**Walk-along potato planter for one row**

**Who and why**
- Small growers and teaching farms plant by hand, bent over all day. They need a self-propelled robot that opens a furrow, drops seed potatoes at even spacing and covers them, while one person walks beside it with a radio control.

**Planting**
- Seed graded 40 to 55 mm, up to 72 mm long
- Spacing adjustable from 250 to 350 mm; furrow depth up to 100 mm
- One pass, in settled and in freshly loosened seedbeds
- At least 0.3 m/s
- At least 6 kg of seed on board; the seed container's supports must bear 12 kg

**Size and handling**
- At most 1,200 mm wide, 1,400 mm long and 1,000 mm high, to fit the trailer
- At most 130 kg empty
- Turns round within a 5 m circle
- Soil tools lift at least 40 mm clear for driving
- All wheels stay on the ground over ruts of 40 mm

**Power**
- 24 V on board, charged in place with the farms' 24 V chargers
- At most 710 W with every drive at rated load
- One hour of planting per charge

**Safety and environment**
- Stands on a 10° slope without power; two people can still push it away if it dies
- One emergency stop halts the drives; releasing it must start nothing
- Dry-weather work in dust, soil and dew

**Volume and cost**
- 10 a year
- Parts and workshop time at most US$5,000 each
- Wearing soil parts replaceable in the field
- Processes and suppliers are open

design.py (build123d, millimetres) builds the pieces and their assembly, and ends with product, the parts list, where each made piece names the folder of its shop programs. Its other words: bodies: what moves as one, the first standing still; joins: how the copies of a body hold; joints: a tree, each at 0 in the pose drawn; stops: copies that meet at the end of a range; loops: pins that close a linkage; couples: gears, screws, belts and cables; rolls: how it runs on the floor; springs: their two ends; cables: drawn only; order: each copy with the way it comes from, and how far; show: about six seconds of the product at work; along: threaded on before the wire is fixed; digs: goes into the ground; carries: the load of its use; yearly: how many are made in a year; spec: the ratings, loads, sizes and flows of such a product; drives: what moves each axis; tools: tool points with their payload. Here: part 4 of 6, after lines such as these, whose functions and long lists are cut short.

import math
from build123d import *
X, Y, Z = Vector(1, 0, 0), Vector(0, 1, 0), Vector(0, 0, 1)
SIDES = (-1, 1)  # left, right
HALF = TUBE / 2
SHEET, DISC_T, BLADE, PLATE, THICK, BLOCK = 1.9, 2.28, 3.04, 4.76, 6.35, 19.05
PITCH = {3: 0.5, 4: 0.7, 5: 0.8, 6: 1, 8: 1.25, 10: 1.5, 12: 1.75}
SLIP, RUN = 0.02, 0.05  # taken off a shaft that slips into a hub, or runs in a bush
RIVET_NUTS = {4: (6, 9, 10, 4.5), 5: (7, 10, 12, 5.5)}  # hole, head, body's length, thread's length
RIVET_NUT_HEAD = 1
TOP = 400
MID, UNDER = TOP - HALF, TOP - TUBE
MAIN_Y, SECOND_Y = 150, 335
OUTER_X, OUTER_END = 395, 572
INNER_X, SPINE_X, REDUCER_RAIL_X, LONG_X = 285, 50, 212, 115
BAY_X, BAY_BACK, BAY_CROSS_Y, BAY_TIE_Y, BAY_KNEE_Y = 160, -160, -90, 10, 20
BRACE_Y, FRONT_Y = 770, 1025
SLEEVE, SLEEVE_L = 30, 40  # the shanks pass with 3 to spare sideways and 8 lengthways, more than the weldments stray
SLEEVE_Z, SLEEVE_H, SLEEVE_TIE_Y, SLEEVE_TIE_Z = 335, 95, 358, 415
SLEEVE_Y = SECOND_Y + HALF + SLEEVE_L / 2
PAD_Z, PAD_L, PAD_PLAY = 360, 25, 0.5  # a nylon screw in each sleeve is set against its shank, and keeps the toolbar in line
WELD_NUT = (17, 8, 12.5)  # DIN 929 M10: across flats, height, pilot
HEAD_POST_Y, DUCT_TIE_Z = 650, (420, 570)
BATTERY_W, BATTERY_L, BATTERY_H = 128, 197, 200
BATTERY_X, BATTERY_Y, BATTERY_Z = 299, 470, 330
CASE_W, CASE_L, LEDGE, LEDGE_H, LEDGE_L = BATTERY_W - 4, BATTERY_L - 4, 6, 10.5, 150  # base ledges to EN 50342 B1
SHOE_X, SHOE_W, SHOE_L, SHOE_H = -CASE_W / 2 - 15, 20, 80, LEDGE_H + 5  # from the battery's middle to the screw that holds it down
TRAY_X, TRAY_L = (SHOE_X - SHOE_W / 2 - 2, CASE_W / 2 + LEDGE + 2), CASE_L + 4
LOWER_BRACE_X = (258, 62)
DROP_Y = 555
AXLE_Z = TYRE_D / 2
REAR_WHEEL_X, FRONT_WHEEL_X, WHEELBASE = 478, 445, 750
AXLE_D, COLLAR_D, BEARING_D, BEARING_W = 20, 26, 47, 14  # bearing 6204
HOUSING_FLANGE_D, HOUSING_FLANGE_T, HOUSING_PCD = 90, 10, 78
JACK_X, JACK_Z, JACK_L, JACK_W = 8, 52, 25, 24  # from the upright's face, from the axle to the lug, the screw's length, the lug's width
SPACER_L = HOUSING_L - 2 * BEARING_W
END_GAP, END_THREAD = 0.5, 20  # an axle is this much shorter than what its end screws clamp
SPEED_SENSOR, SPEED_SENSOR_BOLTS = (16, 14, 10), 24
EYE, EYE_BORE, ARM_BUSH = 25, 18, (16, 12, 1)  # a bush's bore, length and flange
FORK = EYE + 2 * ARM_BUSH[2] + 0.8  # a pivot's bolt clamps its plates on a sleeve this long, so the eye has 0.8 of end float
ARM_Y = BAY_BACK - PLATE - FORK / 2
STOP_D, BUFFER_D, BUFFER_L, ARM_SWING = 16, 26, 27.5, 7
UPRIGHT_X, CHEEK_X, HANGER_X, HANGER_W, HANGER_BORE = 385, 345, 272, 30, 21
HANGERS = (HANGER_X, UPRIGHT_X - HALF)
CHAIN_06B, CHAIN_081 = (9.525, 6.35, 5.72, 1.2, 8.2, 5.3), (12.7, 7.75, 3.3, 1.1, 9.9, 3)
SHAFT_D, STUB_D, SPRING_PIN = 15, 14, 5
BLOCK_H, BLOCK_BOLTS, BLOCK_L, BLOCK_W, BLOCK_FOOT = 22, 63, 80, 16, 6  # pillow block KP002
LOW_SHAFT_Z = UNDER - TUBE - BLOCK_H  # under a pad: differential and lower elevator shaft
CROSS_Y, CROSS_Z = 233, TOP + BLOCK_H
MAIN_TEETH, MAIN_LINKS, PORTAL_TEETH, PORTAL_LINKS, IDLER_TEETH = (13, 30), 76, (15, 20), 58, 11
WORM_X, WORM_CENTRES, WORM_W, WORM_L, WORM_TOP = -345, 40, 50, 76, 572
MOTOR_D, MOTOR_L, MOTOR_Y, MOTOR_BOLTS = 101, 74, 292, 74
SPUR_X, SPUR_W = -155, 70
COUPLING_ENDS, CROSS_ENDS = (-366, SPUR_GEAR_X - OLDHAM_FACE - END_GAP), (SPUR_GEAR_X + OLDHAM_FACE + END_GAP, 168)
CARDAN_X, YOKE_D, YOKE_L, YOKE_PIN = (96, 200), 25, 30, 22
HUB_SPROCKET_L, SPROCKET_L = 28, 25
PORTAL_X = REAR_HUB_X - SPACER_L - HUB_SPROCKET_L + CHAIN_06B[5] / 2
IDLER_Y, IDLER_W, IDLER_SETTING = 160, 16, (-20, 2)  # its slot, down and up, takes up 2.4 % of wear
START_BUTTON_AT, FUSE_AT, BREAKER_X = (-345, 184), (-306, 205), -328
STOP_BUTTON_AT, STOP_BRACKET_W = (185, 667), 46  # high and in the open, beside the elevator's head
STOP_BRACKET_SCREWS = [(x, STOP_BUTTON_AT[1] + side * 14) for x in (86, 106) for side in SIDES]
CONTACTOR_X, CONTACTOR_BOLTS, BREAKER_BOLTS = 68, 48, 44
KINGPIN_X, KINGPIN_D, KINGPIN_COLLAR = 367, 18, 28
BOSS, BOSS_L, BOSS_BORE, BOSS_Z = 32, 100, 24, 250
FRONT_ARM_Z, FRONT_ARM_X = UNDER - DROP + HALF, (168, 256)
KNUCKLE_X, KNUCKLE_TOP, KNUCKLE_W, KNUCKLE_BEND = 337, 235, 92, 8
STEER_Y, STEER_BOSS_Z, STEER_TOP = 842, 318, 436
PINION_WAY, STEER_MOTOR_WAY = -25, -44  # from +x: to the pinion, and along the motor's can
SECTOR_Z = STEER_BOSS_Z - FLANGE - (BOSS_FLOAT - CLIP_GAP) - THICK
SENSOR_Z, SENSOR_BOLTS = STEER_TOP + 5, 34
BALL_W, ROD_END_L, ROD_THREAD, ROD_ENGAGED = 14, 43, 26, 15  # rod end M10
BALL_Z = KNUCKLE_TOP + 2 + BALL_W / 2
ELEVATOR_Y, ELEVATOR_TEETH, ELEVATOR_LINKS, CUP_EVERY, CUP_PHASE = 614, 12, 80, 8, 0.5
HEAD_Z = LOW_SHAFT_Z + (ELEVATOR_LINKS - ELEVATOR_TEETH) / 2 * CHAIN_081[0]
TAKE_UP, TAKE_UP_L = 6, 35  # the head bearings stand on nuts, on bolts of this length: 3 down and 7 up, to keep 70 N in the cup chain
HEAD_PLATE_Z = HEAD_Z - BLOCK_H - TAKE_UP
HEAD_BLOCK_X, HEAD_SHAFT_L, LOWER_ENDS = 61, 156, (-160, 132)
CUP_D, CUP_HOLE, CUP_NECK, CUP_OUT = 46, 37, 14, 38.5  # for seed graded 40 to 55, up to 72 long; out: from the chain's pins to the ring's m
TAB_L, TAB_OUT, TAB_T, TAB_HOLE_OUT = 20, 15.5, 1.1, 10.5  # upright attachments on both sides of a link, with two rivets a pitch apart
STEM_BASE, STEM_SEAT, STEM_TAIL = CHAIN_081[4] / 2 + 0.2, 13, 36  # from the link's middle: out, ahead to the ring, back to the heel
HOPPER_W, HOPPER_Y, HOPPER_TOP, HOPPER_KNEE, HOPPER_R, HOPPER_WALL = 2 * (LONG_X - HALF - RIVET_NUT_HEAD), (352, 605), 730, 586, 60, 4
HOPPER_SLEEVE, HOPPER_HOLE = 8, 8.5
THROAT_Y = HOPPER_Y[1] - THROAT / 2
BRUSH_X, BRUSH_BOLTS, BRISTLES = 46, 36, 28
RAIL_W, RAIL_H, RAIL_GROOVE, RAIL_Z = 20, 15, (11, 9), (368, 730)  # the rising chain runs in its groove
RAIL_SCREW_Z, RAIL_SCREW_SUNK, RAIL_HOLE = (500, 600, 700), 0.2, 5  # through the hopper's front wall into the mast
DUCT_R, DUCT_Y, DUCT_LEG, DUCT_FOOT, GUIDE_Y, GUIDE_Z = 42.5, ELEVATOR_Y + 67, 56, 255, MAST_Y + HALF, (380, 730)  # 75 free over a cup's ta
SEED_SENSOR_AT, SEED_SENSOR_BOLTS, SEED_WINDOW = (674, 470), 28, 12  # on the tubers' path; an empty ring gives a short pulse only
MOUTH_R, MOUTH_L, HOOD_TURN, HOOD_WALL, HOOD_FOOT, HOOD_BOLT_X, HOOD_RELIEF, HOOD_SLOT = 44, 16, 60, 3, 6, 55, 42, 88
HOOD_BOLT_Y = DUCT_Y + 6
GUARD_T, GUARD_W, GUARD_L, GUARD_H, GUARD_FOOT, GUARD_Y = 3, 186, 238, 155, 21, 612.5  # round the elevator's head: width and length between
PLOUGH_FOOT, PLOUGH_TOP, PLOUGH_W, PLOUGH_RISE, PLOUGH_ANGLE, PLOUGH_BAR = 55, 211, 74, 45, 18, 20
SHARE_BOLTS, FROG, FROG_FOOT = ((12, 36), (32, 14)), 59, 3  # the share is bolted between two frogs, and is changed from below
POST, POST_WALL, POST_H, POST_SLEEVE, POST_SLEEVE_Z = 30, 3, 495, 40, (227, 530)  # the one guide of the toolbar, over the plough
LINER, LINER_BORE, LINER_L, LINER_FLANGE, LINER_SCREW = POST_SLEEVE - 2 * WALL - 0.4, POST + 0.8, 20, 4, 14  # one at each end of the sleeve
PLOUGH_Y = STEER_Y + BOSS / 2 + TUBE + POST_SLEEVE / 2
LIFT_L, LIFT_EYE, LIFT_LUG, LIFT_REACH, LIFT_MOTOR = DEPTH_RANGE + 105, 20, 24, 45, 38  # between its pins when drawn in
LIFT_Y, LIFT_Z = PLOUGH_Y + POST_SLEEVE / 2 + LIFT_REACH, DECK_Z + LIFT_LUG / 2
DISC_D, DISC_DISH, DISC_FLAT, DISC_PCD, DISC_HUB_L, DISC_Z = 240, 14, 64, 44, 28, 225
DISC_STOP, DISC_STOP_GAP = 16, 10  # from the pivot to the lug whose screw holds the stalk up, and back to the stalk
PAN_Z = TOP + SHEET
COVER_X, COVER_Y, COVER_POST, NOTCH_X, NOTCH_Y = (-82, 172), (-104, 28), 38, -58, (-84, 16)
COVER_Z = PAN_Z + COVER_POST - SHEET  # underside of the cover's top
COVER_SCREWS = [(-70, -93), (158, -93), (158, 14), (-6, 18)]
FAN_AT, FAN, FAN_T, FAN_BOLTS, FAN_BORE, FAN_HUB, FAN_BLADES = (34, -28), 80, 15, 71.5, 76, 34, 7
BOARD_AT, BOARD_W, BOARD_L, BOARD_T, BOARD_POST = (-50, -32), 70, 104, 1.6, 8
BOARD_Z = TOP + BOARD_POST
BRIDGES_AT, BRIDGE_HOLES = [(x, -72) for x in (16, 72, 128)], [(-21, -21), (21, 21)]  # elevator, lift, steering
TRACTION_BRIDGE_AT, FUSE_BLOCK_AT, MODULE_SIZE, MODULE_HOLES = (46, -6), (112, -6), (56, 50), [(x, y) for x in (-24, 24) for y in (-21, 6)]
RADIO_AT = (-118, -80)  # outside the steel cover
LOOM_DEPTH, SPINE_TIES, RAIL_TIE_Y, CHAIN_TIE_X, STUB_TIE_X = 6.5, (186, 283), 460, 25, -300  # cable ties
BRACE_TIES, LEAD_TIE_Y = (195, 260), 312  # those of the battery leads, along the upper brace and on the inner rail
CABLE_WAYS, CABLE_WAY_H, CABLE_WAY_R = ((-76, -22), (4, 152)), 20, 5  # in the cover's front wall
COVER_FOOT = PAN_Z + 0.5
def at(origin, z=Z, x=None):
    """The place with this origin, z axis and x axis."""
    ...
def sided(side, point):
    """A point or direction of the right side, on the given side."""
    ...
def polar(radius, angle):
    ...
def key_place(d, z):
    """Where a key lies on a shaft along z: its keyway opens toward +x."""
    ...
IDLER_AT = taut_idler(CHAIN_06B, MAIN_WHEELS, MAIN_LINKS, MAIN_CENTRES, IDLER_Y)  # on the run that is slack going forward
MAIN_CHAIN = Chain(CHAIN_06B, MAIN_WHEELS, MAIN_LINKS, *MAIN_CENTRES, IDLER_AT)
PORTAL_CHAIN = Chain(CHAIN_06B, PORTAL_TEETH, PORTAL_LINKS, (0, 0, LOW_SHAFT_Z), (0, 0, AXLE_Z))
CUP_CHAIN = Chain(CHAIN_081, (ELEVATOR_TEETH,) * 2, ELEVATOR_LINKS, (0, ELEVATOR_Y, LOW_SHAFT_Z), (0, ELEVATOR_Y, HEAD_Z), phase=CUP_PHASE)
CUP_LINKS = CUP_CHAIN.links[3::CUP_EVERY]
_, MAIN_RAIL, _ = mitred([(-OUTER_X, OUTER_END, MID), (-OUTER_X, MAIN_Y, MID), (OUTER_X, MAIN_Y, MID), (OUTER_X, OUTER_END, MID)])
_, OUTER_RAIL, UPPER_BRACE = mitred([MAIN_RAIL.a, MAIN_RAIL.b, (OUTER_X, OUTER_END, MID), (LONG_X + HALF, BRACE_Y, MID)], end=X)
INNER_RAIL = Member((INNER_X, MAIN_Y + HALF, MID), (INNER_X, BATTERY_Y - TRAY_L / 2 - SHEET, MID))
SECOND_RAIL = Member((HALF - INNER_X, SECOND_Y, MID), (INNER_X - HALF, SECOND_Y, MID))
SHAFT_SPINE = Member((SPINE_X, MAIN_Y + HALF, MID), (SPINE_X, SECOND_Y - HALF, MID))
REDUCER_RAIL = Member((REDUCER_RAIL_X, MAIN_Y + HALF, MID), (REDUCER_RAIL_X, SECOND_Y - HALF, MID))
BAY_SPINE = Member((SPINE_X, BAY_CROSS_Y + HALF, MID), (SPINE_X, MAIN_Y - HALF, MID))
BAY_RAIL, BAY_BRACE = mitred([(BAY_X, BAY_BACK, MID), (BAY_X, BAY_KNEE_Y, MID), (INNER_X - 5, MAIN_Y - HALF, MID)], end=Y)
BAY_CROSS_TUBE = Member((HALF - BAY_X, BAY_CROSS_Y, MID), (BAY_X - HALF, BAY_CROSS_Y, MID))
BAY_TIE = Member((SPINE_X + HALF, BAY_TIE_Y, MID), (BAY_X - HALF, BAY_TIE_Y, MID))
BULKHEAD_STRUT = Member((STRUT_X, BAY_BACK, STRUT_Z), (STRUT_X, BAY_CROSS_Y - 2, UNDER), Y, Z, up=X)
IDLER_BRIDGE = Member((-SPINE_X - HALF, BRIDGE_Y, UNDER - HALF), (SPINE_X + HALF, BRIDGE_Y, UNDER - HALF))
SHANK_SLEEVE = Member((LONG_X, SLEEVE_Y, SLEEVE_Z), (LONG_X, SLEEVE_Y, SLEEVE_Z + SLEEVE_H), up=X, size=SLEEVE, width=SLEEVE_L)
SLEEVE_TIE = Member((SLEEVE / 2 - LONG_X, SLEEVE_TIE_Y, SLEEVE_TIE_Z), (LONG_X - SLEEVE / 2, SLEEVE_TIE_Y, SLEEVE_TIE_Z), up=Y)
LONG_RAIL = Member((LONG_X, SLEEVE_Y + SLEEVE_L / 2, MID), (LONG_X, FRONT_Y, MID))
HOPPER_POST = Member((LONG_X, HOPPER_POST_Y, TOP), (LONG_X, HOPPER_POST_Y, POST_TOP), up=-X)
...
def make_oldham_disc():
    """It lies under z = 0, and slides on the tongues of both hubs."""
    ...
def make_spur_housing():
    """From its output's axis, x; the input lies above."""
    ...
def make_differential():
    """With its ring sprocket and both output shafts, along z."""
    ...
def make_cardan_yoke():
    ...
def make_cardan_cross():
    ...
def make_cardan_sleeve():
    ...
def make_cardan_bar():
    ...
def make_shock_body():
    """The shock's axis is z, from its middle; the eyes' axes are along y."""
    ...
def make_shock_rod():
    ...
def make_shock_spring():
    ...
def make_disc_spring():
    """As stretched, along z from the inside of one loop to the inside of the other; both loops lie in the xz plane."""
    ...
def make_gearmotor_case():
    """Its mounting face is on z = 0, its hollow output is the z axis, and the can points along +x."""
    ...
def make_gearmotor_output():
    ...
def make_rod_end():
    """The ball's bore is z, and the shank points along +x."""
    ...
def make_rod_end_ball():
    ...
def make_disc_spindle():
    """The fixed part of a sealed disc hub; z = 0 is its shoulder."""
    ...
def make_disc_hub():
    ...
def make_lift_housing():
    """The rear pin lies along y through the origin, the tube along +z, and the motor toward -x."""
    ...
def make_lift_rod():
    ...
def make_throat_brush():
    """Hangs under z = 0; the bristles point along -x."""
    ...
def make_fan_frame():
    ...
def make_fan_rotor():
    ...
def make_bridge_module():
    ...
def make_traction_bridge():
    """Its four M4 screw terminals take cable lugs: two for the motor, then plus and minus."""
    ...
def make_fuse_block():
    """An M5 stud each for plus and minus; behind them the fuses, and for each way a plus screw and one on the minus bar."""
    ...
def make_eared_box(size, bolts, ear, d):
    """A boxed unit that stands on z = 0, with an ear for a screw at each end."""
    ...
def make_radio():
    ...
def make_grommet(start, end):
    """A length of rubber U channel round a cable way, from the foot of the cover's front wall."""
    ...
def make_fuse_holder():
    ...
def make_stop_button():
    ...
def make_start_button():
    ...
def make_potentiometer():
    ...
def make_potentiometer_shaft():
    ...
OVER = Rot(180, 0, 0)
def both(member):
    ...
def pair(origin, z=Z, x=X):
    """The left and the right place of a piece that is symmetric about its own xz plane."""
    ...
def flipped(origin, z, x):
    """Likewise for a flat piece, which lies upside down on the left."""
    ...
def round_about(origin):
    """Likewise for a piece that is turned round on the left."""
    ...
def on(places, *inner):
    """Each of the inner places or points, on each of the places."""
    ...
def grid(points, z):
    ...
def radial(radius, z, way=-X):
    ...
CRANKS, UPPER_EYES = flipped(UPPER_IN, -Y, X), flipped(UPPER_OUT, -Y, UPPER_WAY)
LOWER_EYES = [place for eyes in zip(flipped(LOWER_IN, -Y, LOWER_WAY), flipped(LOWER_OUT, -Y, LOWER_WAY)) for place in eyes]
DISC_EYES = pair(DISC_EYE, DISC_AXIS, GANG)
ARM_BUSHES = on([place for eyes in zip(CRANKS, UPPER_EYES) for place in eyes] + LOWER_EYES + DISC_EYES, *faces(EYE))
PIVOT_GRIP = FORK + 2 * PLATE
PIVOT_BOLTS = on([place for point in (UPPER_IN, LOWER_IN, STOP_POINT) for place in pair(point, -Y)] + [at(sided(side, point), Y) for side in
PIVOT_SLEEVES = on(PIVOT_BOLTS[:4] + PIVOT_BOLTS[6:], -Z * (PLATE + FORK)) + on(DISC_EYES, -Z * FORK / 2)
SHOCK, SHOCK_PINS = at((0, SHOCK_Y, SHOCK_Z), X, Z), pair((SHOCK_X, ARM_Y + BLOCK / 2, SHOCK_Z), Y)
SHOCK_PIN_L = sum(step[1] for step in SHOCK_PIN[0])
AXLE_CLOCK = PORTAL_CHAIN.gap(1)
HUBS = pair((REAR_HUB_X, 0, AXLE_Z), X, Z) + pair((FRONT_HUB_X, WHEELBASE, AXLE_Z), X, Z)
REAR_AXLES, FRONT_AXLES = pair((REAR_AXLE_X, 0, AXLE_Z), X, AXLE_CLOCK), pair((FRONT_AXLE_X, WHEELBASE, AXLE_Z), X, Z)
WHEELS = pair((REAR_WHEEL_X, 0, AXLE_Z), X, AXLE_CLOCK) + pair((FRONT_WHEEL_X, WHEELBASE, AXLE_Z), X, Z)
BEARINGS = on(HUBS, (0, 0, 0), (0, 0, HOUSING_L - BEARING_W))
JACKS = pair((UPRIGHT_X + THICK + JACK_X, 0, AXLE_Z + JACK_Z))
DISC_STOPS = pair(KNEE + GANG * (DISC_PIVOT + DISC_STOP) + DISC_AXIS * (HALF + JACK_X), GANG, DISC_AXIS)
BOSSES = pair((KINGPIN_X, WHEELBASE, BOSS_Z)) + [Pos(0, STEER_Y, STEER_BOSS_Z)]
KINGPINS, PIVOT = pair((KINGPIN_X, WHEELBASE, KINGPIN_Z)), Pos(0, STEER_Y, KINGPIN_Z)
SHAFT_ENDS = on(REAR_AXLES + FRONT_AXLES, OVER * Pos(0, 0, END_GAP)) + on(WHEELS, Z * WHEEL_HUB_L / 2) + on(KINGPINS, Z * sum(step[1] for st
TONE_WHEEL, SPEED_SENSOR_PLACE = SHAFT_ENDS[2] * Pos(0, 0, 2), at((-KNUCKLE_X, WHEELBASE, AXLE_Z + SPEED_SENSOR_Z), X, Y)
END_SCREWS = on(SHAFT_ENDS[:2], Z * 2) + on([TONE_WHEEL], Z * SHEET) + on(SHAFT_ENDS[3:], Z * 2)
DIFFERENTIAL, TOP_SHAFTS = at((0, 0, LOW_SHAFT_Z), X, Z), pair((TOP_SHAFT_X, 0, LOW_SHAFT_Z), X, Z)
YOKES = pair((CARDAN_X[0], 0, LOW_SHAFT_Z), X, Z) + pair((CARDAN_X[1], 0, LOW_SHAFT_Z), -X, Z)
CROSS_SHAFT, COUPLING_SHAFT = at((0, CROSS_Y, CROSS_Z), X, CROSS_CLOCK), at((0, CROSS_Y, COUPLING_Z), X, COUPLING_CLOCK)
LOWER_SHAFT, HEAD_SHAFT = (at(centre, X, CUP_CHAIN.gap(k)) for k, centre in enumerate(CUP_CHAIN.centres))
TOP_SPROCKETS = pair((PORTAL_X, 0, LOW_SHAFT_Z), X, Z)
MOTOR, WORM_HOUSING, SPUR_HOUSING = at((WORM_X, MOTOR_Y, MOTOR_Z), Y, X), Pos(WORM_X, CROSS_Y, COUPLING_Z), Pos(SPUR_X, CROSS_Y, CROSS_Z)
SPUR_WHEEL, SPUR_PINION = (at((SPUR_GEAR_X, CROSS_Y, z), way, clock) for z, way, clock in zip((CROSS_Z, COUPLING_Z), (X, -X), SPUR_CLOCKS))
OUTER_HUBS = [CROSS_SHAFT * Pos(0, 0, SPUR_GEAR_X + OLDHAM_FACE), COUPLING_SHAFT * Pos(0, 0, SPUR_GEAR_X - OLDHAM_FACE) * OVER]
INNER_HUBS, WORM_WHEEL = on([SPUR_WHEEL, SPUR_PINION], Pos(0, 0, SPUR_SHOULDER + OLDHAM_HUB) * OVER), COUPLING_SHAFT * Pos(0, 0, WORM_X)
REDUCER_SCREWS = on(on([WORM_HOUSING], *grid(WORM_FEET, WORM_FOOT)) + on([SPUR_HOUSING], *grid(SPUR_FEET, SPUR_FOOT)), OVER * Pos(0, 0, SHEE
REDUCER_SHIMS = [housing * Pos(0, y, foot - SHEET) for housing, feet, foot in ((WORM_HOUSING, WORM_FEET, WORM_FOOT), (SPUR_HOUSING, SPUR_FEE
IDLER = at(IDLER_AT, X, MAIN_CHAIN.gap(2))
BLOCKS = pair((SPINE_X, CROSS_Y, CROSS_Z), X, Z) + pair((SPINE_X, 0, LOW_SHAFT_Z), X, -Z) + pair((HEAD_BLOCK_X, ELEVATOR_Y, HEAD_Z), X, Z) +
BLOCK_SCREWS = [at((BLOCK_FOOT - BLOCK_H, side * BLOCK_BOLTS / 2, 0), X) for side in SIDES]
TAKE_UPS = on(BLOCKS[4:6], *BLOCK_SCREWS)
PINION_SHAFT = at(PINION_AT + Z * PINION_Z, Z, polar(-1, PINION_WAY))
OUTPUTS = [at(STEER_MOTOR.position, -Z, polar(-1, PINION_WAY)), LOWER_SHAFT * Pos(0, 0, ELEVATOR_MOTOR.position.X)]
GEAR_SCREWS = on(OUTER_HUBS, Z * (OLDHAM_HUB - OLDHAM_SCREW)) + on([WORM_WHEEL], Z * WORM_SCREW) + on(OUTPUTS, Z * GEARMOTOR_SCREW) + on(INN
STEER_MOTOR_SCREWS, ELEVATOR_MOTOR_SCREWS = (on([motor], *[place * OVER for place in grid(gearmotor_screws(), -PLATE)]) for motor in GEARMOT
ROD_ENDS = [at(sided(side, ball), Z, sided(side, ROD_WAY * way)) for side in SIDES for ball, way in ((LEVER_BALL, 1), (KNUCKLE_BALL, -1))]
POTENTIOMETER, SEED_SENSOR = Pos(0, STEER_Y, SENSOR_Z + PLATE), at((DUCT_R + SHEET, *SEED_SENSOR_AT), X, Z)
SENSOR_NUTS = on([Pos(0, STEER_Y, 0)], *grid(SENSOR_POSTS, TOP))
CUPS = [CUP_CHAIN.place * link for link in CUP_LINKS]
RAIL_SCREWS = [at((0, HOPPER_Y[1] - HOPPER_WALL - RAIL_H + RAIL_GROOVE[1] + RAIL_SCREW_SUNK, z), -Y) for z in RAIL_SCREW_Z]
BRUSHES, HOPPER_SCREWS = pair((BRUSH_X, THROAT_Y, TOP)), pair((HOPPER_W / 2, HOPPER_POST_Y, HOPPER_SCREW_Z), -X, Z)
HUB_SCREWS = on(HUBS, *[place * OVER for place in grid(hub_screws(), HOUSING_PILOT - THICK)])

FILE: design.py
HOOD_BOLTS = pair((HOOD_BOLT_X, HOOD_BOLT_Y, HEAD_PLATE_Z + HOOD_FOOT))
SPINDLES = pair(DISC_AT + DISC_AXIS * THICK / 2, DISC_AXIS, Z)
DISC_SPRINGS = pair(HORN_AT, HOOK_AT - HORN_AT, (HOOK_AT - HORN_AT).cross(Z))
SHARE_PLACE = at((0, PLOUGH_Y + PLOUGH_BAR / 2 + BLADE, PLOUGH_FOOT), X, Y)
LINERS = [Pos(0, PLOUGH_Y, POST_SLEEVE_Z[0]), Pos(0, PLOUGH_Y, POST_SLEEVE_Z[1]) * OVER]
LINER_SCREWS = on(LINERS, *[radial(POST_SLEEVE / 2, LINER_SCREW, X * side) for side in SIDES])
PADS = pair((LONG_X + SLEEVE / 2, SLEEVE_Y, PAD_Z), X, Z)
LIFT, LIFT_PINS = at((0, LIFT_Y, LIFT_Z + LIFT_L), -Z, -Y), [at((0, LIFT_Y, LIFT_Z + z), X, way) for z, way in ((LIFT_L, -Y), (0, Y))]
LIFT_FORK = LIFT_EYE + 0.4 + 2 * PLATE  # over two lugs
WING_AT = CHEEK_AT - TOOLBAR_NOSE.way * BLADE / 2 - Z * HALF
DROP_POSTS = pair((OUTER_X, DROP_Y, UNDER)) + pair((LOWER_BRACE_X[0], DROP_Y, BATTERY_Z - SHEET))
BATTERIES = round_about((BATTERY_X, BATTERY_Y, BATTERY_Z))
SHOES, CLAMPS = on(BATTERIES, X * SHOE_X), [on(BATTERIES, at((x, y, BATTERY_H + 2), Z, Y * y)) for x, y in POSTS]
BREAKER, CONTACTOR = Pos(BREAKER_X, MAIN_Y, TOP + RIVET_NUT_HEAD), at((CONTACTOR_X, SLEEVE_TIE_Y + HALF + RIVET_NUT_HEAD, SLEEVE_TIE_Z), Y, X)
FAN_PLACE, START_BUTTON, FUSE = Pos(*FAN_AT, COVER_Z + SHEET), Pos(*START_BUTTON_AT, TOP + PLATE), Pos(*FUSE_AT, TOP + PLATE)
STOP_BUTTON = Pos(*STOP_BUTTON_AT, HEAD_PLATE_Z + PLATE)
EAR = 3  # of the boxed units


def ears(bolts):
    return [Pos(side * bolts / 2, 0, EAR) for side in SIDES]


SWITCHGEAR_SCREWS = on([BREAKER], *ears(BREAKER_BOLTS)) + on([CONTACTOR], *ears(CONTACTOR_BOLTS))
FAN_SCREWS = on([FAN_PLACE], *[(x * FAN_BOLTS / 2, y * FAN_BOLTS / 2, 0) for x in SIDES for y in SIDES])
TIES = [place for y in SPINE_TIES for place in pair((SPINE_X, y, MID), Z, -Y)] + pair((LONG_X, RAIL_TIE_Y, MID), Z, -Y) + [Pos(side * CHAIN_TIE_X, MAIN_Y, MID) for side in SIDES]

TIES += [place for s in BRACE_TIES for place in pair(UPPER_BRACE.a + UPPER_BRACE.way * s, -Z, UPPER_BRACE.way)] + pair((INNER_X, LEAD_TIE_Y, MID), -Z, Y) + [Pos(STUB_TIE_X, WHEELBASE, FRONT_ARM_Z)]


if __name__ == "__main__":
    m3x6, m4x8, m4x16, m6x12, m6x16 = (make_cap_screw(d, length) for d, length in ((3, 6), (4, 8), (4, 16), (6, 12), (6, 16)))
    m4x5, m5x6, m10_nut, cable_tie = make_set_screw(4, 5), make_set_screw(5, 6), make_lock_nut(10), make_cable_tie()
    m6_washer, m8_washer, m10_washer = make_ring(6.4, 12, 1.6), make_ring(8.4, 16, 1.6), make_ring(10.5, 20, 2)
    pivot_bolt, rod_bolt, end_screw, end_washer = make_hex_bolt(10, 60), make_hex_bolt(10, 35), make_hex_bolt(8, 16), make_ring(8.4, 24, 2)
    arm_bush, pivot_bush, key, axle_key, rivet, cup = make_bush(ARM_BUSH[0], EYE_BORE, *ARM_BUSH[1:]), make_bush(KINGPIN_D, BOSS_BORE, 18), make_key(SHAFT_D), make_key(AXLE_D), make_rivet(), make_cup()
    tyre, rim, battery, block, block_ring, bulkhead_plate = make_tyre(), make_rim(), make_battery(), make_pillow_block(), make_pillow_ring(), make_rear_bulkhead()
    portal_chain, gearmotor, disc_spring = make_chain(PORTAL_CHAIN), make_gearmotor_case(), make_disc_spring()
    top_sprocket, hub_sprocket = make_sprocket(CHAIN_06B, PORTAL_TEETH[0], SHAFT_D, 32, SPROCKET_L), make_sprocket(CHAIN_06B, PORTAL_TEETH[1], AXLE_D, 42, HUB_SPROCKET_L, False)
    assembly = Compound(children=[
        MAIN_RAIL.place() * make_main_rail(),  # Main rail-1
        *[place * make_outer_rail() for place in both(OUTER_RAIL)],  # Outer rail
        *[place * make_upper_brace() for place in both(UPPER_BRACE)],  # Upper brace
        *[place * make_inner_rail() for place in both(INNER_RAIL)],  # Inner rail
        SECOND_RAIL.place() * make_second_rail(),  # Second rail-1
        *[place * make_shaft_spine() for place in both(SHAFT_SPINE)],  # Shaft spine
        REDUCER_RAIL.place(-1) * make_reducer_rail(),  # Reducer rail-1
        *[place * make_bay_spine() for place in both(BAY_SPINE)],  # Bay spine
        *[place * make_bay_rail() for place in both(BAY_RAIL)],  # Bay rail
        *[place * make_bay_brace() for place in both(BAY_BRACE)],  # Bay brace
        BAY_CROSS_TUBE.place() * make_bay_cross_tube(),  # Bay cross tube-1
        *[place * make_bay_tie() for place in both(BAY_TIE)],  # Bay tie
        *[place * make_bulkhead_strut() for place in both(BULKHEAD_STRUT)],  # Bulkhead strut
        IDLER_BRIDGE.place() * make_idler_bridge(),  # Idler bridge-1
        *[place * make_shank_sleeve() for place in pair(SHANK_SLEEVE.a, SHANK_SLEEVE.up, Z)],  # Shank sleeve
        *[place * make_weld_nut() for place in PADS],  # Pad nut
        *[place * make_thin_nut(10) for place in on(PADS, Z * WELD_NUT[1])],  # Pad jam nut
        *[place * make_hex_bolt(10, PAD_L) for place in on(PADS, Z * (HALF + PAD_PLAY + PAD_L - SLEEVE / 2))],  # Pad screw
        SLEEVE_TIE.place() * make_sleeve_tie(),  # Sleeve tie-1
        *[place * make_long_rail() for place in both(LONG_RAIL)],  # Long rail
        *[place * make_hopper_post() for place in pair(HOPPER_POST.a, HOPPER_POST.up, Z)],  # Hopper post
        *[place * make_head_post() for place in both(HEAD_POST)],  # Head post
        *[Pos(0, 0, z) * place * make_duct_tie() for z in DUCT_TIE_Z for place in both(DUCT_TIE)],  # Duct tie
        STEERING_CROSS_TUBE.place() * make_steering_cross_tube(),  # Steering cross tube-1
        *[place * make_drop_post() for place in on(DROP_POSTS, DROP_POST.place())],  # Drop post
        FRONT_BEAM.place() * make_front_beam(),  # Front beam-1
        *[place * make_front_arm() for place in both(FRONT_ARM)],  # Front arm
        *[place * make_front_stub() for place in both(FRONT_STUB)],  # Front stub
        *[place * make_front_stay() for place in both(FRONT_STAY)],  # Front stay
        *[place * make_lower_brace() for place in both(LOWER_BRACE)],  # Lower brace
        GUIDE_SLEEVE.place() * make_guide_sleeve(),  # Guide sleeve-1
        *[place * make_guide_liner() for place in LINERS],  # Guide liner
        *[place * make_ring(4.3, 9, 0.8) for place in LINER_SCREWS],  # Liner washer
        *[place * make_cap_screw(4, 5) for place in on(LINER_SCREWS, Z * 0.8)],  # Liner screw
        GUIDE_TIE.place() * make_guide_tie(),  # Guide tie-1
        *[place * make_pivot_boss() for place in BOSSES],  # Pivot boss
        *[place * pivot_bush for place in on(BOSSES, OVER, Z * BOSS_L)],  # Pivot bush
        *[at((0, y, 0), -Y, X) * bulkhead_plate for y in (BAY_BACK, BAY_BACK - PLATE - FORK)],  # Rear bulkhead
        at((0, FRONT_Y + BLADE, 0), -Y, X) * make_front_bulkhead(),  # Front bulkhead-1
        at((0, ARM_Y, TOP - 6), -Y, X) * make_bulkhead_block(),  # Bulkhead block-1
        *[at((x, y, UNDER - HALF), Z, Y) * make_bearing_pad() for x, y in ((-SPINE_X, 0), (SPINE_X, 0), (LONG_X, ELEVATOR_Y))],  # Bearing pad
        Pos(WORM_X, CROSS_Y, TOP) * make_motor_plate(),  # Motor plate-1
        Pos(SPUR_X, CROSS_Y, UNDER - PLATE) * make_reducer_plate(),  # Reducer plate-1
        at(IDLER_AT + X * IDLER_W / 2, X, Y) * make_idler_bracket(),  # Idler bracket-1
        STEER_MOTOR * make_steering_motor_plate(),  # Steering motor plate-1
        ELEVATOR_MOTOR * make_elevator_motor_plate(),  # Elevator motor plate-1
        *[place * make_head_plate() for place in flipped((0, 0, HEAD_PLATE_Z - THICK / 2), Z, X)],  # Head plate
        Pos(0, THROAT_Y, TOP) * make_throat_plate(),  # Throat plate-1
        Pos(0, DUCT_Y, DUCT_FOOT) * make_duct(),  # Duct-1
        at((0, GUIDE_Y + SHEET, GUIDE_Z[0]), -Y, X) * make_duct_guide(),  # Duct guide-1
        MAST.place() * make_mast(),  # Mast-1
        Pos(0, 0, TOP) * make_floor_pan(),  # Floor pan-1
        *[place * make_battery_tray() for place in BATTERIES],  # Battery tray
        *[place * make_battery_keeper() for place in on(BATTERIES, at((TRAY_X[1], 0, LEDGE_H + 0.1), -X, -Y))],  # Battery keeper

        *[place * make_bell_crank() for place in CRANKS],  # Bell crank
        *[place * make_crank_eye() for place in CRANKS],  # Crank eye
        *[place * make_upper_arm_root() for place in both(UPPER_ARM[0])],  # Upper arm root
        *[place * make_upper_arm_sweep() for place in both(UPPER_ARM[1])],  # Upper arm sweep
        *[place * make_upper_arm_tip() for place in both(UPPER_ARM[2])],  # Upper arm tip
        *[place * make_lower_arm_root() for place in both(LOWER_ARM[0])],  # Lower arm root
        *[place * make_lower_arm_sweep() for place in both(LOWER_ARM[1])],  # Lower arm sweep
        *[place * make_lower_arm_tip() for place in both(LOWER_ARM[2])],  # Lower arm tip
        *[place * make_arm_eye() for place in LOWER_EYES + UPPER_EYES + DISC_EYES],  # Arm eye
        *[place * arm_bush for place in ARM_BUSHES],  # Arm bush
        *[place * make_pivot_sleeve() for place in PIVOT_SLEEVES],  # Pivot sleeve
        *[place * make_stop_spacer() for place in pair(STOP_POINT - Y * FORK / 2, Y)],  # Stop spacer
        *[place * make_ring(STOP_D, BUFFER_D, BUFFER_L) for place in pair(STOP_POINT - Y * BUFFER_L / 2, Y)],  # Stop buffer
        *[place * pivot_bolt for place in PIVOT_BOLTS],  # Pivot bolt
        *[place * m10_washer for place in on(PIVOT_BOLTS, OVER * Pos(0, 0, PIVOT_GRIP))],  # Pivot washer
        *[place * m10_nut for place in on(PIVOT_BOLTS, OVER * Pos(0, 0, PIVOT_GRIP + 2))],  # Pivot nut
        SHOCK * make_shock_body(),  # Shock body-1
        SHOCK * make_shock_rod(),  # Shock rod-1
        SHOCK * make_shock_spring(),  # Shock spring-1
        *[place * make_shock_pin() for place in SHOCK_PINS],  # Shock pin
        *[place * m8_washer for place in on(SHOCK_PINS, Z * SHOCK_PIN_L)],  # Shock washer
        *[place * make_cap_screw(8, 55) for place in on(SHOCK_PINS, Z * (SHOCK_PIN_L + 1.6))],  # Shock screw
        *[at((x, 0, AXLE_Z), X, Y) * make_upright() for x in (-UPRIGHT_X - THICK, UPRIGHT_X)],  # Upright
        *[place * make_upright_cheek() for place in on(flipped(LOWER_OUT, -Y, X), Z * (FORK + PLATE) / 2, -Z * (FORK + PLATE) / 2)],  # Upright cheek
        *[place * make_portal_tube() for place in both(PORTAL_TUBE)],  # Portal tube
        *[place * make_hanger() for place in on(TOP_SHAFTS, *[Z * (x - TOP_SHAFT_X) for x in HANGERS])],  # Hanger
        *[place * make_bush(SHAFT_D, HANGER_BORE, 15) for place in on(TOP_SHAFTS, Z * (HANGERS[0] + HALF - TOP_SHAFT_X), Pos(0, 0, HANGERS[1] - HALF - TOP_SHAFT_X) * OVER)],  # Hanger bush
        *[place * make_jack_lug() for place in JACKS + DISC_STOPS],  # Jack lug
        *[place * make_set_screw(6, JACK_L) for place in on(JACKS, Z * (HOUSING_FLANGE_D / 2 + JACK_L - JACK_Z)) + on(DISC_STOPS, Z * (JACK_L - DISC_STOP_GAP))],  # Jack screw
        *[place * make_thin_nut(6) for place in on(JACKS + DISC_STOPS, Z * THICK)],  # Jack nut

        *[place * make_hub_housing() for place in HUBS],  # Hub housing
        *[place * m6_washer for place in HUB_SCREWS],  # Hub washer
        *[place * m6x16 for place in on(HUB_SCREWS, Z * 1.6)],  # Hub screw
        *[place * make_ring(28.6, BEARING_D, BEARING_W) for place in BEARINGS],  # Bearing outer ring
        *[place * make_ring(AXLE_D, 28.6, BEARING_W) for place in BEARINGS],  # Bearing inner ring
        *[place * make_axle_spacer() for place in on(HUBS, Z * BEARING_W) + on(HUBS[:2], -Z * SPACER_L)],  # Axle spacer
        *[place * make_rear_axle() for place in REAR_AXLES],  # Rear axle
        *[place * make_front_axle() for place in FRONT_AXLES],  # Front axle
        *[place * axle_key for place in on(WHEELS, key_place(AXLE_D, 0)) + on(REAR_AXLES, key_place(AXLE_D, REAR_AXLE_KEYS[0]))],  # Axle key
        *[place * rim for place in WHEELS],  # Rim
        *[at(place.position, X * math.copysign(1, place.position.X), Y) * tyre for place in WHEELS],  # Tyre
        *[place * end_washer for place in SHAFT_ENDS],  # End washer
        *[place * end_screw for place in END_SCREWS],  # End screw
        TONE_WHEEL * make_tone_wheel(),  # Tone wheel-1
        SPEED_SENSOR_PLACE * make_eared_box(SPEED_SENSOR, SPEED_SENSOR_BOLTS, EAR, 3),  # Speed sensor-1
        *[place * make_cap_screw(3, 8) for place in on([SPEED_SENSOR_PLACE], *ears(SPEED_SENSOR_BOLTS))],  # Speed sensor screw

        MOTOR * make_motor_bells(),  # Motor stator-1
        MOTOR * make_motor_can(),  # Motor can-1
        MOTOR * make_motor_rotor(),  # Motor rotor-1
        *[place * m6x16 for place in on([MOTOR], *[Pos(side * MOTOR_BOLTS / 2, 0, -WORM_FLANGE_T) * OVER for side in SIDES])],  # Motor screw
        WORM_HOUSING * make_worm_housing(),  # Worm housing-1
        MOTOR * make_brake(),  # Brake-1
        MOTOR * make_brake_lever(),  # Brake lever-1
        MOTOR * make_worm(),  # Worm-1
        WORM_WHEEL * make_hollow_gear(WORM_CENTRES - WORM_R - 0.3, 21.8, WORM_W + 4, WORM_SCREW),  # Worm wheel-1
        SPUR_HOUSING * make_spur_housing(),  # Spur housing-1
        SPUR_PINION * make_spur_gear(SPUR_R[0] - 0.2),  # Spur pinion-1
        SPUR_WHEEL * make_spur_gear(SPUR_R[1] - 0.2),  # Spur wheel-1
        *[place * make_oldham_hub() for place in OUTER_HUBS + INNER_HUBS],  # Coupling hub
        *[place * make_oldham_disc() for place in OUTER_HUBS],  # Coupling disc
        *[place * make_reducer_shim() for place in REDUCER_SHIMS],  # Reducer shim
        *[place * m6_washer for place in REDUCER_SCREWS],  # Reducer washer
        *[place * make_cap_screw(6, 20) for place in on(REDUCER_SCREWS, Z * 1.6)],  # Reducer screw
        COUPLING_SHAFT * Pos(0, 0, COUPLING_ENDS[0]) * make_coupling_shaft(),  # Coupling shaft-1
        CROSS_SHAFT * Pos(0, 0, CROSS_ENDS[0]) * make_cross_shaft(),  # Cross shaft-1
        CROSS_SHAFT * make_sprocket(CHAIN_06B, MAIN_TEETH[0], SHAFT_D, 28, SPROCKET_L),  # Drive sprocket-1
        MAIN_CHAIN.place * make_chain(MAIN_CHAIN),  # Main chain-1
        IDLER * make_idler_sprocket(),  # Idler sprocket-1
        IDLER * make_idler_ring(),  # Idler ring-1
        IDLER * OVER * Pos(0, 0, IDLER_W / 2) * make_hex_bolt(8, 35),  # Idler bolt-1
        IDLER * Pos(0, 0, IDLER_W / 2 + PLATE) * m8_washer,  # Idler washer-1
        IDLER * Pos(0, 0, IDLER_W / 2 + PLATE + 1.6) * make_lock_nut(8),  # Idler nut-1
        DIFFERENTIAL * make_differential(),  # Differential-1
        *[place * make_cardan_yoke() for place in YOKES],  # Cardan yoke
        *[place * make_cardan_cross() for place in YOKES],  # Cardan cross
        *[place * make_cardan_sleeve() for place in pair((CARDAN_X[0], 0, LOW_SHAFT_Z), -X, Y)],  # Cardan sleeve
        *[place * make_cardan_bar() for place in pair((CARDAN_X[1], 0, LOW_SHAFT_Z), X, Y)],  # Cardan bar
        *[place * make_spring_pin(24) for place in on(YOKES, at((12, 0, -YOKE_PIN), X, Z))],  # Yoke pin
        *[place * make_top_shaft() for place in TOP_SHAFTS],  # Top shaft
        *[place * make_circlip(SHAFT_D) for place in on(TOP_SHAFTS, Z * TOP_SHAFT_CLIP)],  # Top shaft circlip
        *[place * top_sprocket for place in TOP_SPROCKETS],  # Top sprocket
        *[place * hub_sprocket for place in pair((PORTAL_X, 0, AXLE_Z), X, AXLE_CLOCK)],  # Hub sprocket
        *[Pos(side * PORTAL_X, 0, 0) * PORTAL_CHAIN.place * portal_chain for side in SIDES],  # Portal chain
        *[place * block for place in BLOCKS],  # Pillow block
        *[place * block_ring for place in BLOCKS],  # Pillow ring
        *[place * m4x5 for place in on(BLOCKS, radial((SHAFT_D - SLIP) / 2 + 5, RING_SCREW, X))],  # Ring screw
        *[place * m6x16 for place in on(BLOCKS[:4] + BLOCKS[6:], *BLOCK_SCREWS)],  # Block screw
        *[place * make_hex_bolt(6, TAKE_UP_L) for place in on(TAKE_UPS, OVER * Pos(0, 0, BLOCK_FOOT + TAKE_UP + THICK))],  # Take-up bolt
        *[place * make_thin_nut(6) for place in on(TAKE_UPS, OVER * Pos(0, 0, BLOCK_FOOT))],  # Take-up nut
        *[place * m6_washer for place in TAKE_UPS],  # Take-up washer
        *[place * make_lock_nut(6) for place in on(TAKE_UPS, Z * 1.6)],  # Take-up lock nut
        *[place * key for place in on(TOP_SPROCKETS + [CROSS_SHAFT, LOWER_SHAFT, HEAD_SHAFT], key_place(SHAFT_D, HUB_KEY))],  # Sprocket key
        *[place * m5x6 for place in on(TOP_SPROCKETS + [CROSS_SHAFT, LOWER_SHAFT, HEAD_SHAFT], radial((SHAFT_D - SLIP) / 2 + 6, HUB_KEY + 4))],  # Sprocket screw
        *[place * key for place in on(on(OUTER_HUBS, Z * (END_GAP + OLDHAM_KEY)) + [WORM_WHEEL] + on(OUTPUTS, Z * GEARMOTOR_KEY), key_place(SHAFT_D, 0))],  # Gear key
        *[place * m5x6 for place in on(GEAR_SCREWS, radial((SHAFT_D - SLIP) / 2 + 6, 0))],  # Gear screw

        Pos(-KINGPIN_X, WHEELBASE, AXLE_Z) * make_left_knuckle(),  # Left knuckle-1
        Pos(KINGPIN_X, WHEELBASE, AXLE_Z) * make_right_knuckle(),  # Right knuckle-1
        *[place * make_kingpin() for place in KINGPINS],  # Kingpin
        PIVOT * make_steering_pivot(),  # Steering pivot-1
        PIVOT * make_steering_lever(),  # Steering lever-1
        at((0, STEER_Y, SECTOR_Z), Z, polar(1, PINION_WAY)) * make_steering_sector(),  # Steering sector-1
        PIVOT * Pos(0, 0, PIVOT_CLIP) * make_circlip(KINGPIN_D),  # Pivot circlip-1
        PINION_SHAFT * make_steering_pinion(),  # Steering pinion-1
        STEER_MOTOR * gearmotor,  # Steering motor case-1
        OUTPUTS[0] * make_gearmotor_output(),  # Steering motor output-1
        ELEVATOR_MOTOR * gearmotor,  # Elevator motor case-1
        OUTPUTS[1] * make_gearmotor_output(),  # Elevator motor output-1
        *[place * m6_washer for place in STEER_MOTOR_SCREWS],  # Gearmotor washer

        *[place * m6x16 for place in on(STEER_MOTOR_SCREWS, Z * 1.6) + ELEVATOR_MOTOR_SCREWS],  # Gearmotor screw
        *[place * make_tie_rod() for place in pair(LEVER_BALL + ROD_WAY * (ROD_END_L - ROD_ENGAGED), ROD_WAY, Z)],  # Tie rod
        *[place * make_rod_end() for place in ROD_ENDS],  # Rod end
        *[place * make_rod_end_ball() for place in ROD_ENDS],  # Rod end ball
        *[place * make_thin_nut(10) for place in on(ROD_ENDS, at(X * ROD_END_L, X))],  # Jam nut
        *[place * m10_washer for place in on(ROD_ENDS, Z * (KNUCKLE_TOP - BALL_Z))],  # Rod washer
        *[place * OVER * rod_bolt for place in on(ROD_ENDS, Z * (KINGPIN_Z - BALL_Z))],  # Rod bolt
        *[place * m10_nut for place in on(ROD_ENDS, Z * BALL_W / 2)],  # Rod nut
        *[place * make_rivet_nut(5) for place in SENSOR_NUTS],  # Sensor nut
        *[place * make_ring(5.3, 10, SENSOR_Z - TOP - RIVET_NUT_HEAD) for place in on(SENSOR_NUTS, Z * RIVET_NUT_HEAD)],  # Sensor spacer
        Pos(0, STEER_Y, SENSOR_Z) * make_sensor_bracket(),  # Sensor bracket-1
        *[place * make_cap_screw(5, 60) for place in on(SENSOR_NUTS, Z * (SENSOR_Z + PLATE - TOP))],  # Sensor screw
        POTENTIOMETER * make_potentiometer(),  # Potentiometer-1
        POTENTIOMETER * make_potentiometer_shaft(),  # Potentiometer shaft-1
        *[place * m4x8 for place in on([POTENTIOMETER], *ears(SENSOR_BOLTS))],  # Potentiometer screw
        Pos(0, STEER_Y, 0) * radial(3 + 5, STEER_TOP - PIVOT_SCREW, X) * m4x5,  # Pivot screw-1

        LOWER_SHAFT * Pos(0, 0, LOWER_ENDS[0]) * make_lower_shaft(),  # Lower shaft-1
        HEAD_SHAFT * Pos(0, 0, -HEAD_SHAFT_L / 2) * make_head_shaft(),  # Head shaft-1
        HEAD_SHAFT * make_sprocket(CHAIN_081, ELEVATOR_TEETH, SHAFT_D, 32, SPROCKET_L),  # Elevator sprocket-1
        LOWER_SHAFT * make_slip_clutch(),  # Slip clutch-1
        LOWER_SHAFT * make_clutch_sprocket(),  # Clutch sprocket-1
        CUP_CHAIN.place * make_chain(CUP_CHAIN, CUP_LINKS),  # Cup chain-1
        *[place * make_cup_stem() for place in CUPS],  # Cup stem
        *[place * cup for place in on(CUPS, at((STEM_SEAT, CUP_OUT, 0), X, Y))],  # Cup
        *[place * rivet for place in on(CUPS, *[(side * CHAIN_081[0] / 2, TAB_HOLE_OUT, PLATE / 2 + TAB_T) for side in SIDES])],  # Cup rivet
        at((0, HOPPER_Y[1] - HOPPER_WALL, RAIL_Z[0]), -Y, Z) * make_chain_rail(),  # Chain rail-1
        *[at((0, HOPPER_Y[1] + RIVET_NUT_HEAD, z), -Y) * make_rivet_nut(4) for z in RAIL_SCREW_Z],  # Rail nut
        *[place * make_sunk_screw(4, 25) for place in RAIL_SCREWS],  # Rail screw
        Pos(0, 0, 0) * make_hopper(),  # Hopper-1
        *[place * make_rivet_nut(5) for place in on(HOPPER_SCREWS, -Z * RIVET_NUT_HEAD)],  # Hopper nut
        *[place * make_ring(5.3, HOPPER_SLEEVE, HOPPER_WALL) for place in HOPPER_SCREWS],  # Hopper sleeve
        *[place * make_ring(5.3, 15, 1) for place in on(HOPPER_SCREWS, Z * HOPPER_WALL)],  # Hopper washer
        *[place * make_button_screw(5, 20) for place in on(HOPPER_SCREWS, Z * (HOPPER_WALL + 1))],  # Hopper screw
        *[place * make_throat_brush() for place in BRUSHES],  # Throat brush
        *[place * OVER * make_cap_screw(4, 10) for place in on(BRUSHES, *[(0, side * BRUSH_BOLTS / 2, -5) for side in SIDES])],  # Brush screw
        Pos(0, ELEVATOR_Y, HEAD_Z) * make_hood(),  # Hood-1
        *[place * m6_washer for place in HOOD_BOLTS],  # Hood washer
        *[place * m6x16 for place in on(HOOD_BOLTS, Z * 1.6)],  # Hood screw
        SEED_SENSOR * make_eared_box((18, 16, 14), SEED_SENSOR_BOLTS, EAR, 3),  # Seed sensor-1
        *[place * make_clinch_stud() for place in on(on([SEED_SENSOR], *ears(SEED_SENSOR_BOLTS)), -Z * (EAR + SHEET))],  # Seed sensor stud
        *[place * make_lock_nut(3) for place in on([SEED_SENSOR], *ears(SEED_SENSOR_BOLTS))],  # Seed sensor nut

        TOOLBAR_BACK.place() * make_toolbar_back(),  # Toolbar back-1
        *[place * make_toolbar_corner() for place in both(TOOLBAR_CORNER)],  # Toolbar corner
        *[place * make_toolbar_side() for place in both(TOOLBAR_SIDE)],  # Toolbar side
        *[place * make_toolbar_nose() for place in both(TOOLBAR_NOSE)],  # Toolbar nose
        TOOLBAR_TIE.place() * make_toolbar_tie(),  # Toolbar tie-1
        Pos(0, PLOUGH_Y, PLOUGH_TOP) * make_plough_beam(),  # Plough beam-1
        Pos(0, PLOUGH_Y, PLOUGH_FOOT) * make_plough_bar(),  # Plough bar-1
        Pos(0, PLOUGH_Y, PLOUGH_FOOT) * make_plough(),  # Plough-1
        SHARE_PLACE * make_share(),  # Share-1
        *[SHARE_PLACE * Pos(0, 0, side * (THICK + BLADE) / 2) * make_frog() for side in SIDES],  # Frog
        *[SHARE_PLACE * place * make_hex_bolt(6, 25) for place in grid(SHARE_BOLTS, THICK / 2 + BLADE)],  # Share bolt
        *[SHARE_PLACE * place * OVER * make_lock_nut(6) for place in grid(SHARE_BOLTS, -THICK / 2 - BLADE)],  # Share nut
        *[place * make_plough_wing() for place in flipped(WING_AT, Z.cross(TOOLBAR_NOSE.way), -TOOLBAR_NOSE.way)],  # Plough wing
        *[place * make_shank() for place in both(SHANK)],  # Shank
        GUIDE_POST.place() * make_guide_post(),  # Guide post-1
        *[place * make_lift_lug() for place in on(LIFT_PINS, *[Z * side * (LIFT_FORK - PLATE) / 2 for side in SIDES])],  # Lift lug
        LIFT * make_lift_housing(),  # Lift housing-1
        LIFT * make_lift_rod(),  # Lift rod-1
        *[place * make_cap_screw(6, 40) for place in on(LIFT_PINS, Z * LIFT_FORK / 2)],  # Lift screw
        *[place * make_lock_nut(6) for place in on(LIFT_PINS, OVER * Pos(0, 0, LIFT_FORK / 2))],  # Lift nut
        *[place * make_disc_stalk() for place in flipped(STALK_AT, DISC_AXIS, GANG)],  # Disc stalk
        *[place * make_hex_bolt(10, 50) for place in on(DISC_EYES, Z * (FORK / 2 + THICK))],  # Stalk bolt
        *[place * m10_washer for place in on(DISC_EYES, OVER * Pos(0, 0, FORK / 2))],  # Stalk washer
        *[place * m10_nut for place in on(DISC_EYES, OVER * Pos(0, 0, FORK / 2 + 2))],  # Stalk nut
        *[at(sided(side, HOOK_AT), X, Y) * make_spring_hook() for side in SIDES],  # Spring hook
        *[place * disc_spring for place in DISC_SPRINGS],  # Disc spring
        *[place * make_disc_spindle() for place in SPINDLES],  # Disc spindle
        *[place * make_lock_nut(12) for place in on(SPINDLES, OVER * Pos(0, 0, THICK))],  # Spindle nut
        *[place * make_disc_hub() for place in SPINDLES],  # Disc hub
        *[place * make_covering_disc() for place in on(SPINDLES, Z * DISC_HUB_L)],  # Covering disc
        *[place * m6x12 for place in on(SPINDLES, *grid(disc_screws(), DISC_HUB_L + DISC_T))],  # Disc screw

        *[place * battery for place in BATTERIES],  # Battery
        *[place * make_battery_clamp() for place in CLAMPS[0]],  # Battery clamp
        *[place * make_fused_clamp() for place in CLAMPS[1]],  # Fused clamp
        *[place * make_battery_shoe() for place in SHOES],  # Battery shoe
        *[place * make_clinch_nut(6) for place in on(SHOES, OVER * Pos(0, 0, SHEET))],  # Shoe nut
        *[place * make_cap_screw(6, 25) for place in on(SHOES, Z * SHOE_H)],  # Shoe screw
        BREAKER * make_eared_box((30, 20, 22), BREAKER_BOLTS, EAR, 4),  # Breaker-1
        CONTACTOR * make_eared_box((34, 26, 40), CONTACTOR_BOLTS, EAR, 4),  # Contactor-1
        FUSE * make_fuse_holder(),  # Fuse holder-1
        FUSE * Pos(0, 30, EAR) * m4x8,  # Fuse screw-1
        *[place * make_rivet_nut(4) for place in on(SWITCHGEAR_SCREWS, -Z * (EAR + RIVET_NUT_HEAD))],  # Switchgear nut
        *[place * m4x16 for place in SWITCHGEAR_SCREWS],  # Switchgear screw
        Pos(0, 0, HEAD_PLATE_Z) * make_stop_bracket(),  # Stop bracket-1
        *[place * make_button_screw(4, 12) for place in grid(STOP_BRACKET_SCREWS[:2], HEAD_PLATE_Z + PLATE) + grid(STOP_BRACKET_SCREWS[2:], HEAD_PLATE_Z + PLATE + GUARD_T)],  # Stop bracket screw
        Pos(0, GUARD_Y, HEAD_PLATE_Z) * make_head_guard(),  # Head guard-1
        *[place * make_button_screw(4, 8) for place in grid([(-x, y) for x, y in STOP_BRACKET_SCREWS[2:]], HEAD_PLATE_Z + GUARD_T)],  # Guard screw
        STOP_BUTTON * make_stop_button(),  # Stop button-1
        STOP_BUTTON * OVER * Pos(0, 0, PLATE) * make_ring(22, 29, 6),  # Stop button nut-1
        START_BUTTON * make_start_button(),  # Start button-1
        START_BUTTON * OVER * Pos(0, 0, PLATE) * make_ring(16, 20, 4),  # Start button nut-1
        *[place * make_ring(3, 4.2, BOARD_POST) for place in grid(board_posts(), TOP)],  # Board standoff
        Pos(*BOARD_AT, BOARD_Z) * make_controller_board(),  # Controller board-1
        *[place * make_bridge_module() for place in grid(BRIDGES_AT, BOARD_Z)],  # Motor bridge
        Pos(*TRACTION_BRIDGE_AT, BOARD_Z) * make_traction_bridge(),  # Traction bridge-1
        Pos(*FUSE_BLOCK_AT, BOARD_Z) * make_fuse_block(),  # Fuse block-1
        *[place * m3x6 for place in grid(board_posts(), BOARD_Z + BOARD_T)],  # Board screw
        Pos(*RADIO_AT, PAN_Z) * make_radio(),  # Radio receiver-1
        *[place * cable_tie for place in TIES],  # Cable tie
        *[place * make_ring(4, 7.1, COVER_POST) for place in grid(COVER_SCREWS, TOP)],  # Cover standoff
        Pos(0, 0, COVER_Z) * make_cover(),  # Cover-1
        Pos(0, COVER_Y[1] - SHEET / 2, COVER_FOOT) * make_grommet(*CABLE_WAYS[0]),  # Signal grommet-1
        Pos(0, COVER_Y[1] - SHEET / 2, COVER_FOOT) * make_grommet(*CABLE_WAYS[1]),  # Power grommet-1
        *[place * make_button_screw(4, 8) for place in grid(COVER_SCREWS, COVER_Z + SHEET)],  # Cover screw
        FAN_PLACE * make_fan_frame(),  # Fan frame-1
        FAN_PLACE * make_fan_rotor(),  # Fan rotor-1
        *[place * make_clinch_nut(4) for place in on(FAN_SCREWS, OVER * Pos(0, 0, SHEET))],  # Fan nut
        *[place * make_button_screw(4, 20) for place in on(FAN_SCREWS, Z * FAN_T)],  # Fan screw
    ])


# ---------------------------------------------------------------- product

def copies(text, k=0):
    """The copies in sub-assembly k, counted from 0: "Bell crank, 4 Arm bush" is one crank and four bushes. "Hanger-2" is that copy."""
    names = []
    for piece in text.split(", "):
        count, name = piece.split(" ", 1) if piece[0].isdigit() else (1, piece)
        names += [name] if name[-1].isdigit() else [f"{name}-{k * int(count) + i + 1}" for i in range(int(count))]
    return names


def joined(how, *pairs, k=0):
    """Each pair is "some pieces > others"; the first are shared out evenly among the second."""
    lists = [[copies(text, k) for text in both_ends.split(" > ")] for both_ends in pairs]
    return [[name, others[i * len(others) // len(some)], how] for some, others in lists for i, name in enumerate(some)]


def put(way, *steps, k=0, **words):
    """way: the move that takes the copies out of their place, or a list of moves; None for the first piece."""
    moves = {} if way is None else {"path": [xyz(move) for move in way]} if isinstance(way, list) else {"from": xyz(way.normalized()), "travel": round(way.length)}
    return [{"put": [step] if step[0] == "@" else copies(step, k), **moves, **words} for step in steps]


def group(name, way, *steps, **words):
    """Built aside, then put in."""
    return [{"group": name, "steps": [step for some in steps for step in some]}, *put(way, "@" + name, **words)]


def xyz(point):
    return [round(v, 4) + 0.0 for v in Vector(point)]


def made(names, material, finish):
    return {name: {"folder": name.lower().replace(" ", "_"), "material": material, "finish": finish} for name in names.split(", ")}


def standard(names, bought, **words):
    return {name: {"bought": bought, **words} for name in names.split(", ")}


def unit(bought, material, finish, grams, **words):
    return {"bought": bought, "material": material, "finish": finish, "grams": grams, **words}


def threads(d, starts, way, male=False, pitch=None):
    return [{"male": male, "d": d, "pitch": pitch or PITCH[d], "from": xyz(start), "to": xyz(Vector(start) + way)} for start in starts]


def hinge(name, on_body, point, axis, moves=None, **words):
    return {"name": name, "type": "hinge", "on": on_body, "moves": moves or name, "at": xyz(point), "axis": xyz(axis), **words}


def slide(name, on_body, point, axis, moves=None, **words):
    return {**hinge(name, on_body, point, axis, moves, **words), "type": "slide"}


def hub_screw_thread(z, radius):
    return threads(5, [(-radius, 0, z)], X * (radius - SHAFT_D / 2))


def rivet_nut(d, grams):
    _, _, length, thread = RIVET_NUTS[d]
    return unit(f"blind rivet nut M{d}, flat head, sheet 0.5-3, steel", S235, ZINC, grams, threads=threads(d, [(0, 0, thread - length)], -Z * thread))


def gearmotor_pieces(name, bought):
    return {f"{name} case": unit(bought, ALLOY, BLACK, 1250, threads=threads(6, gearmotor_screws(), Z * 13)),
            f"{name} output": unit(bought, C45, OXIDE, 200, threads=hub_screw_thread(GEARMOTOR_SCREW, 12.5))}


S235, S355, C45, DC01, BLACK, OXIDE, ZINC = "mild steel S235", "structural steel S355", "steel C45", "steel DC01", "black paint", "blackened steel", "zinc steel"
ALLOY, BRONZE = "aluminium A380", "sintered bronze"
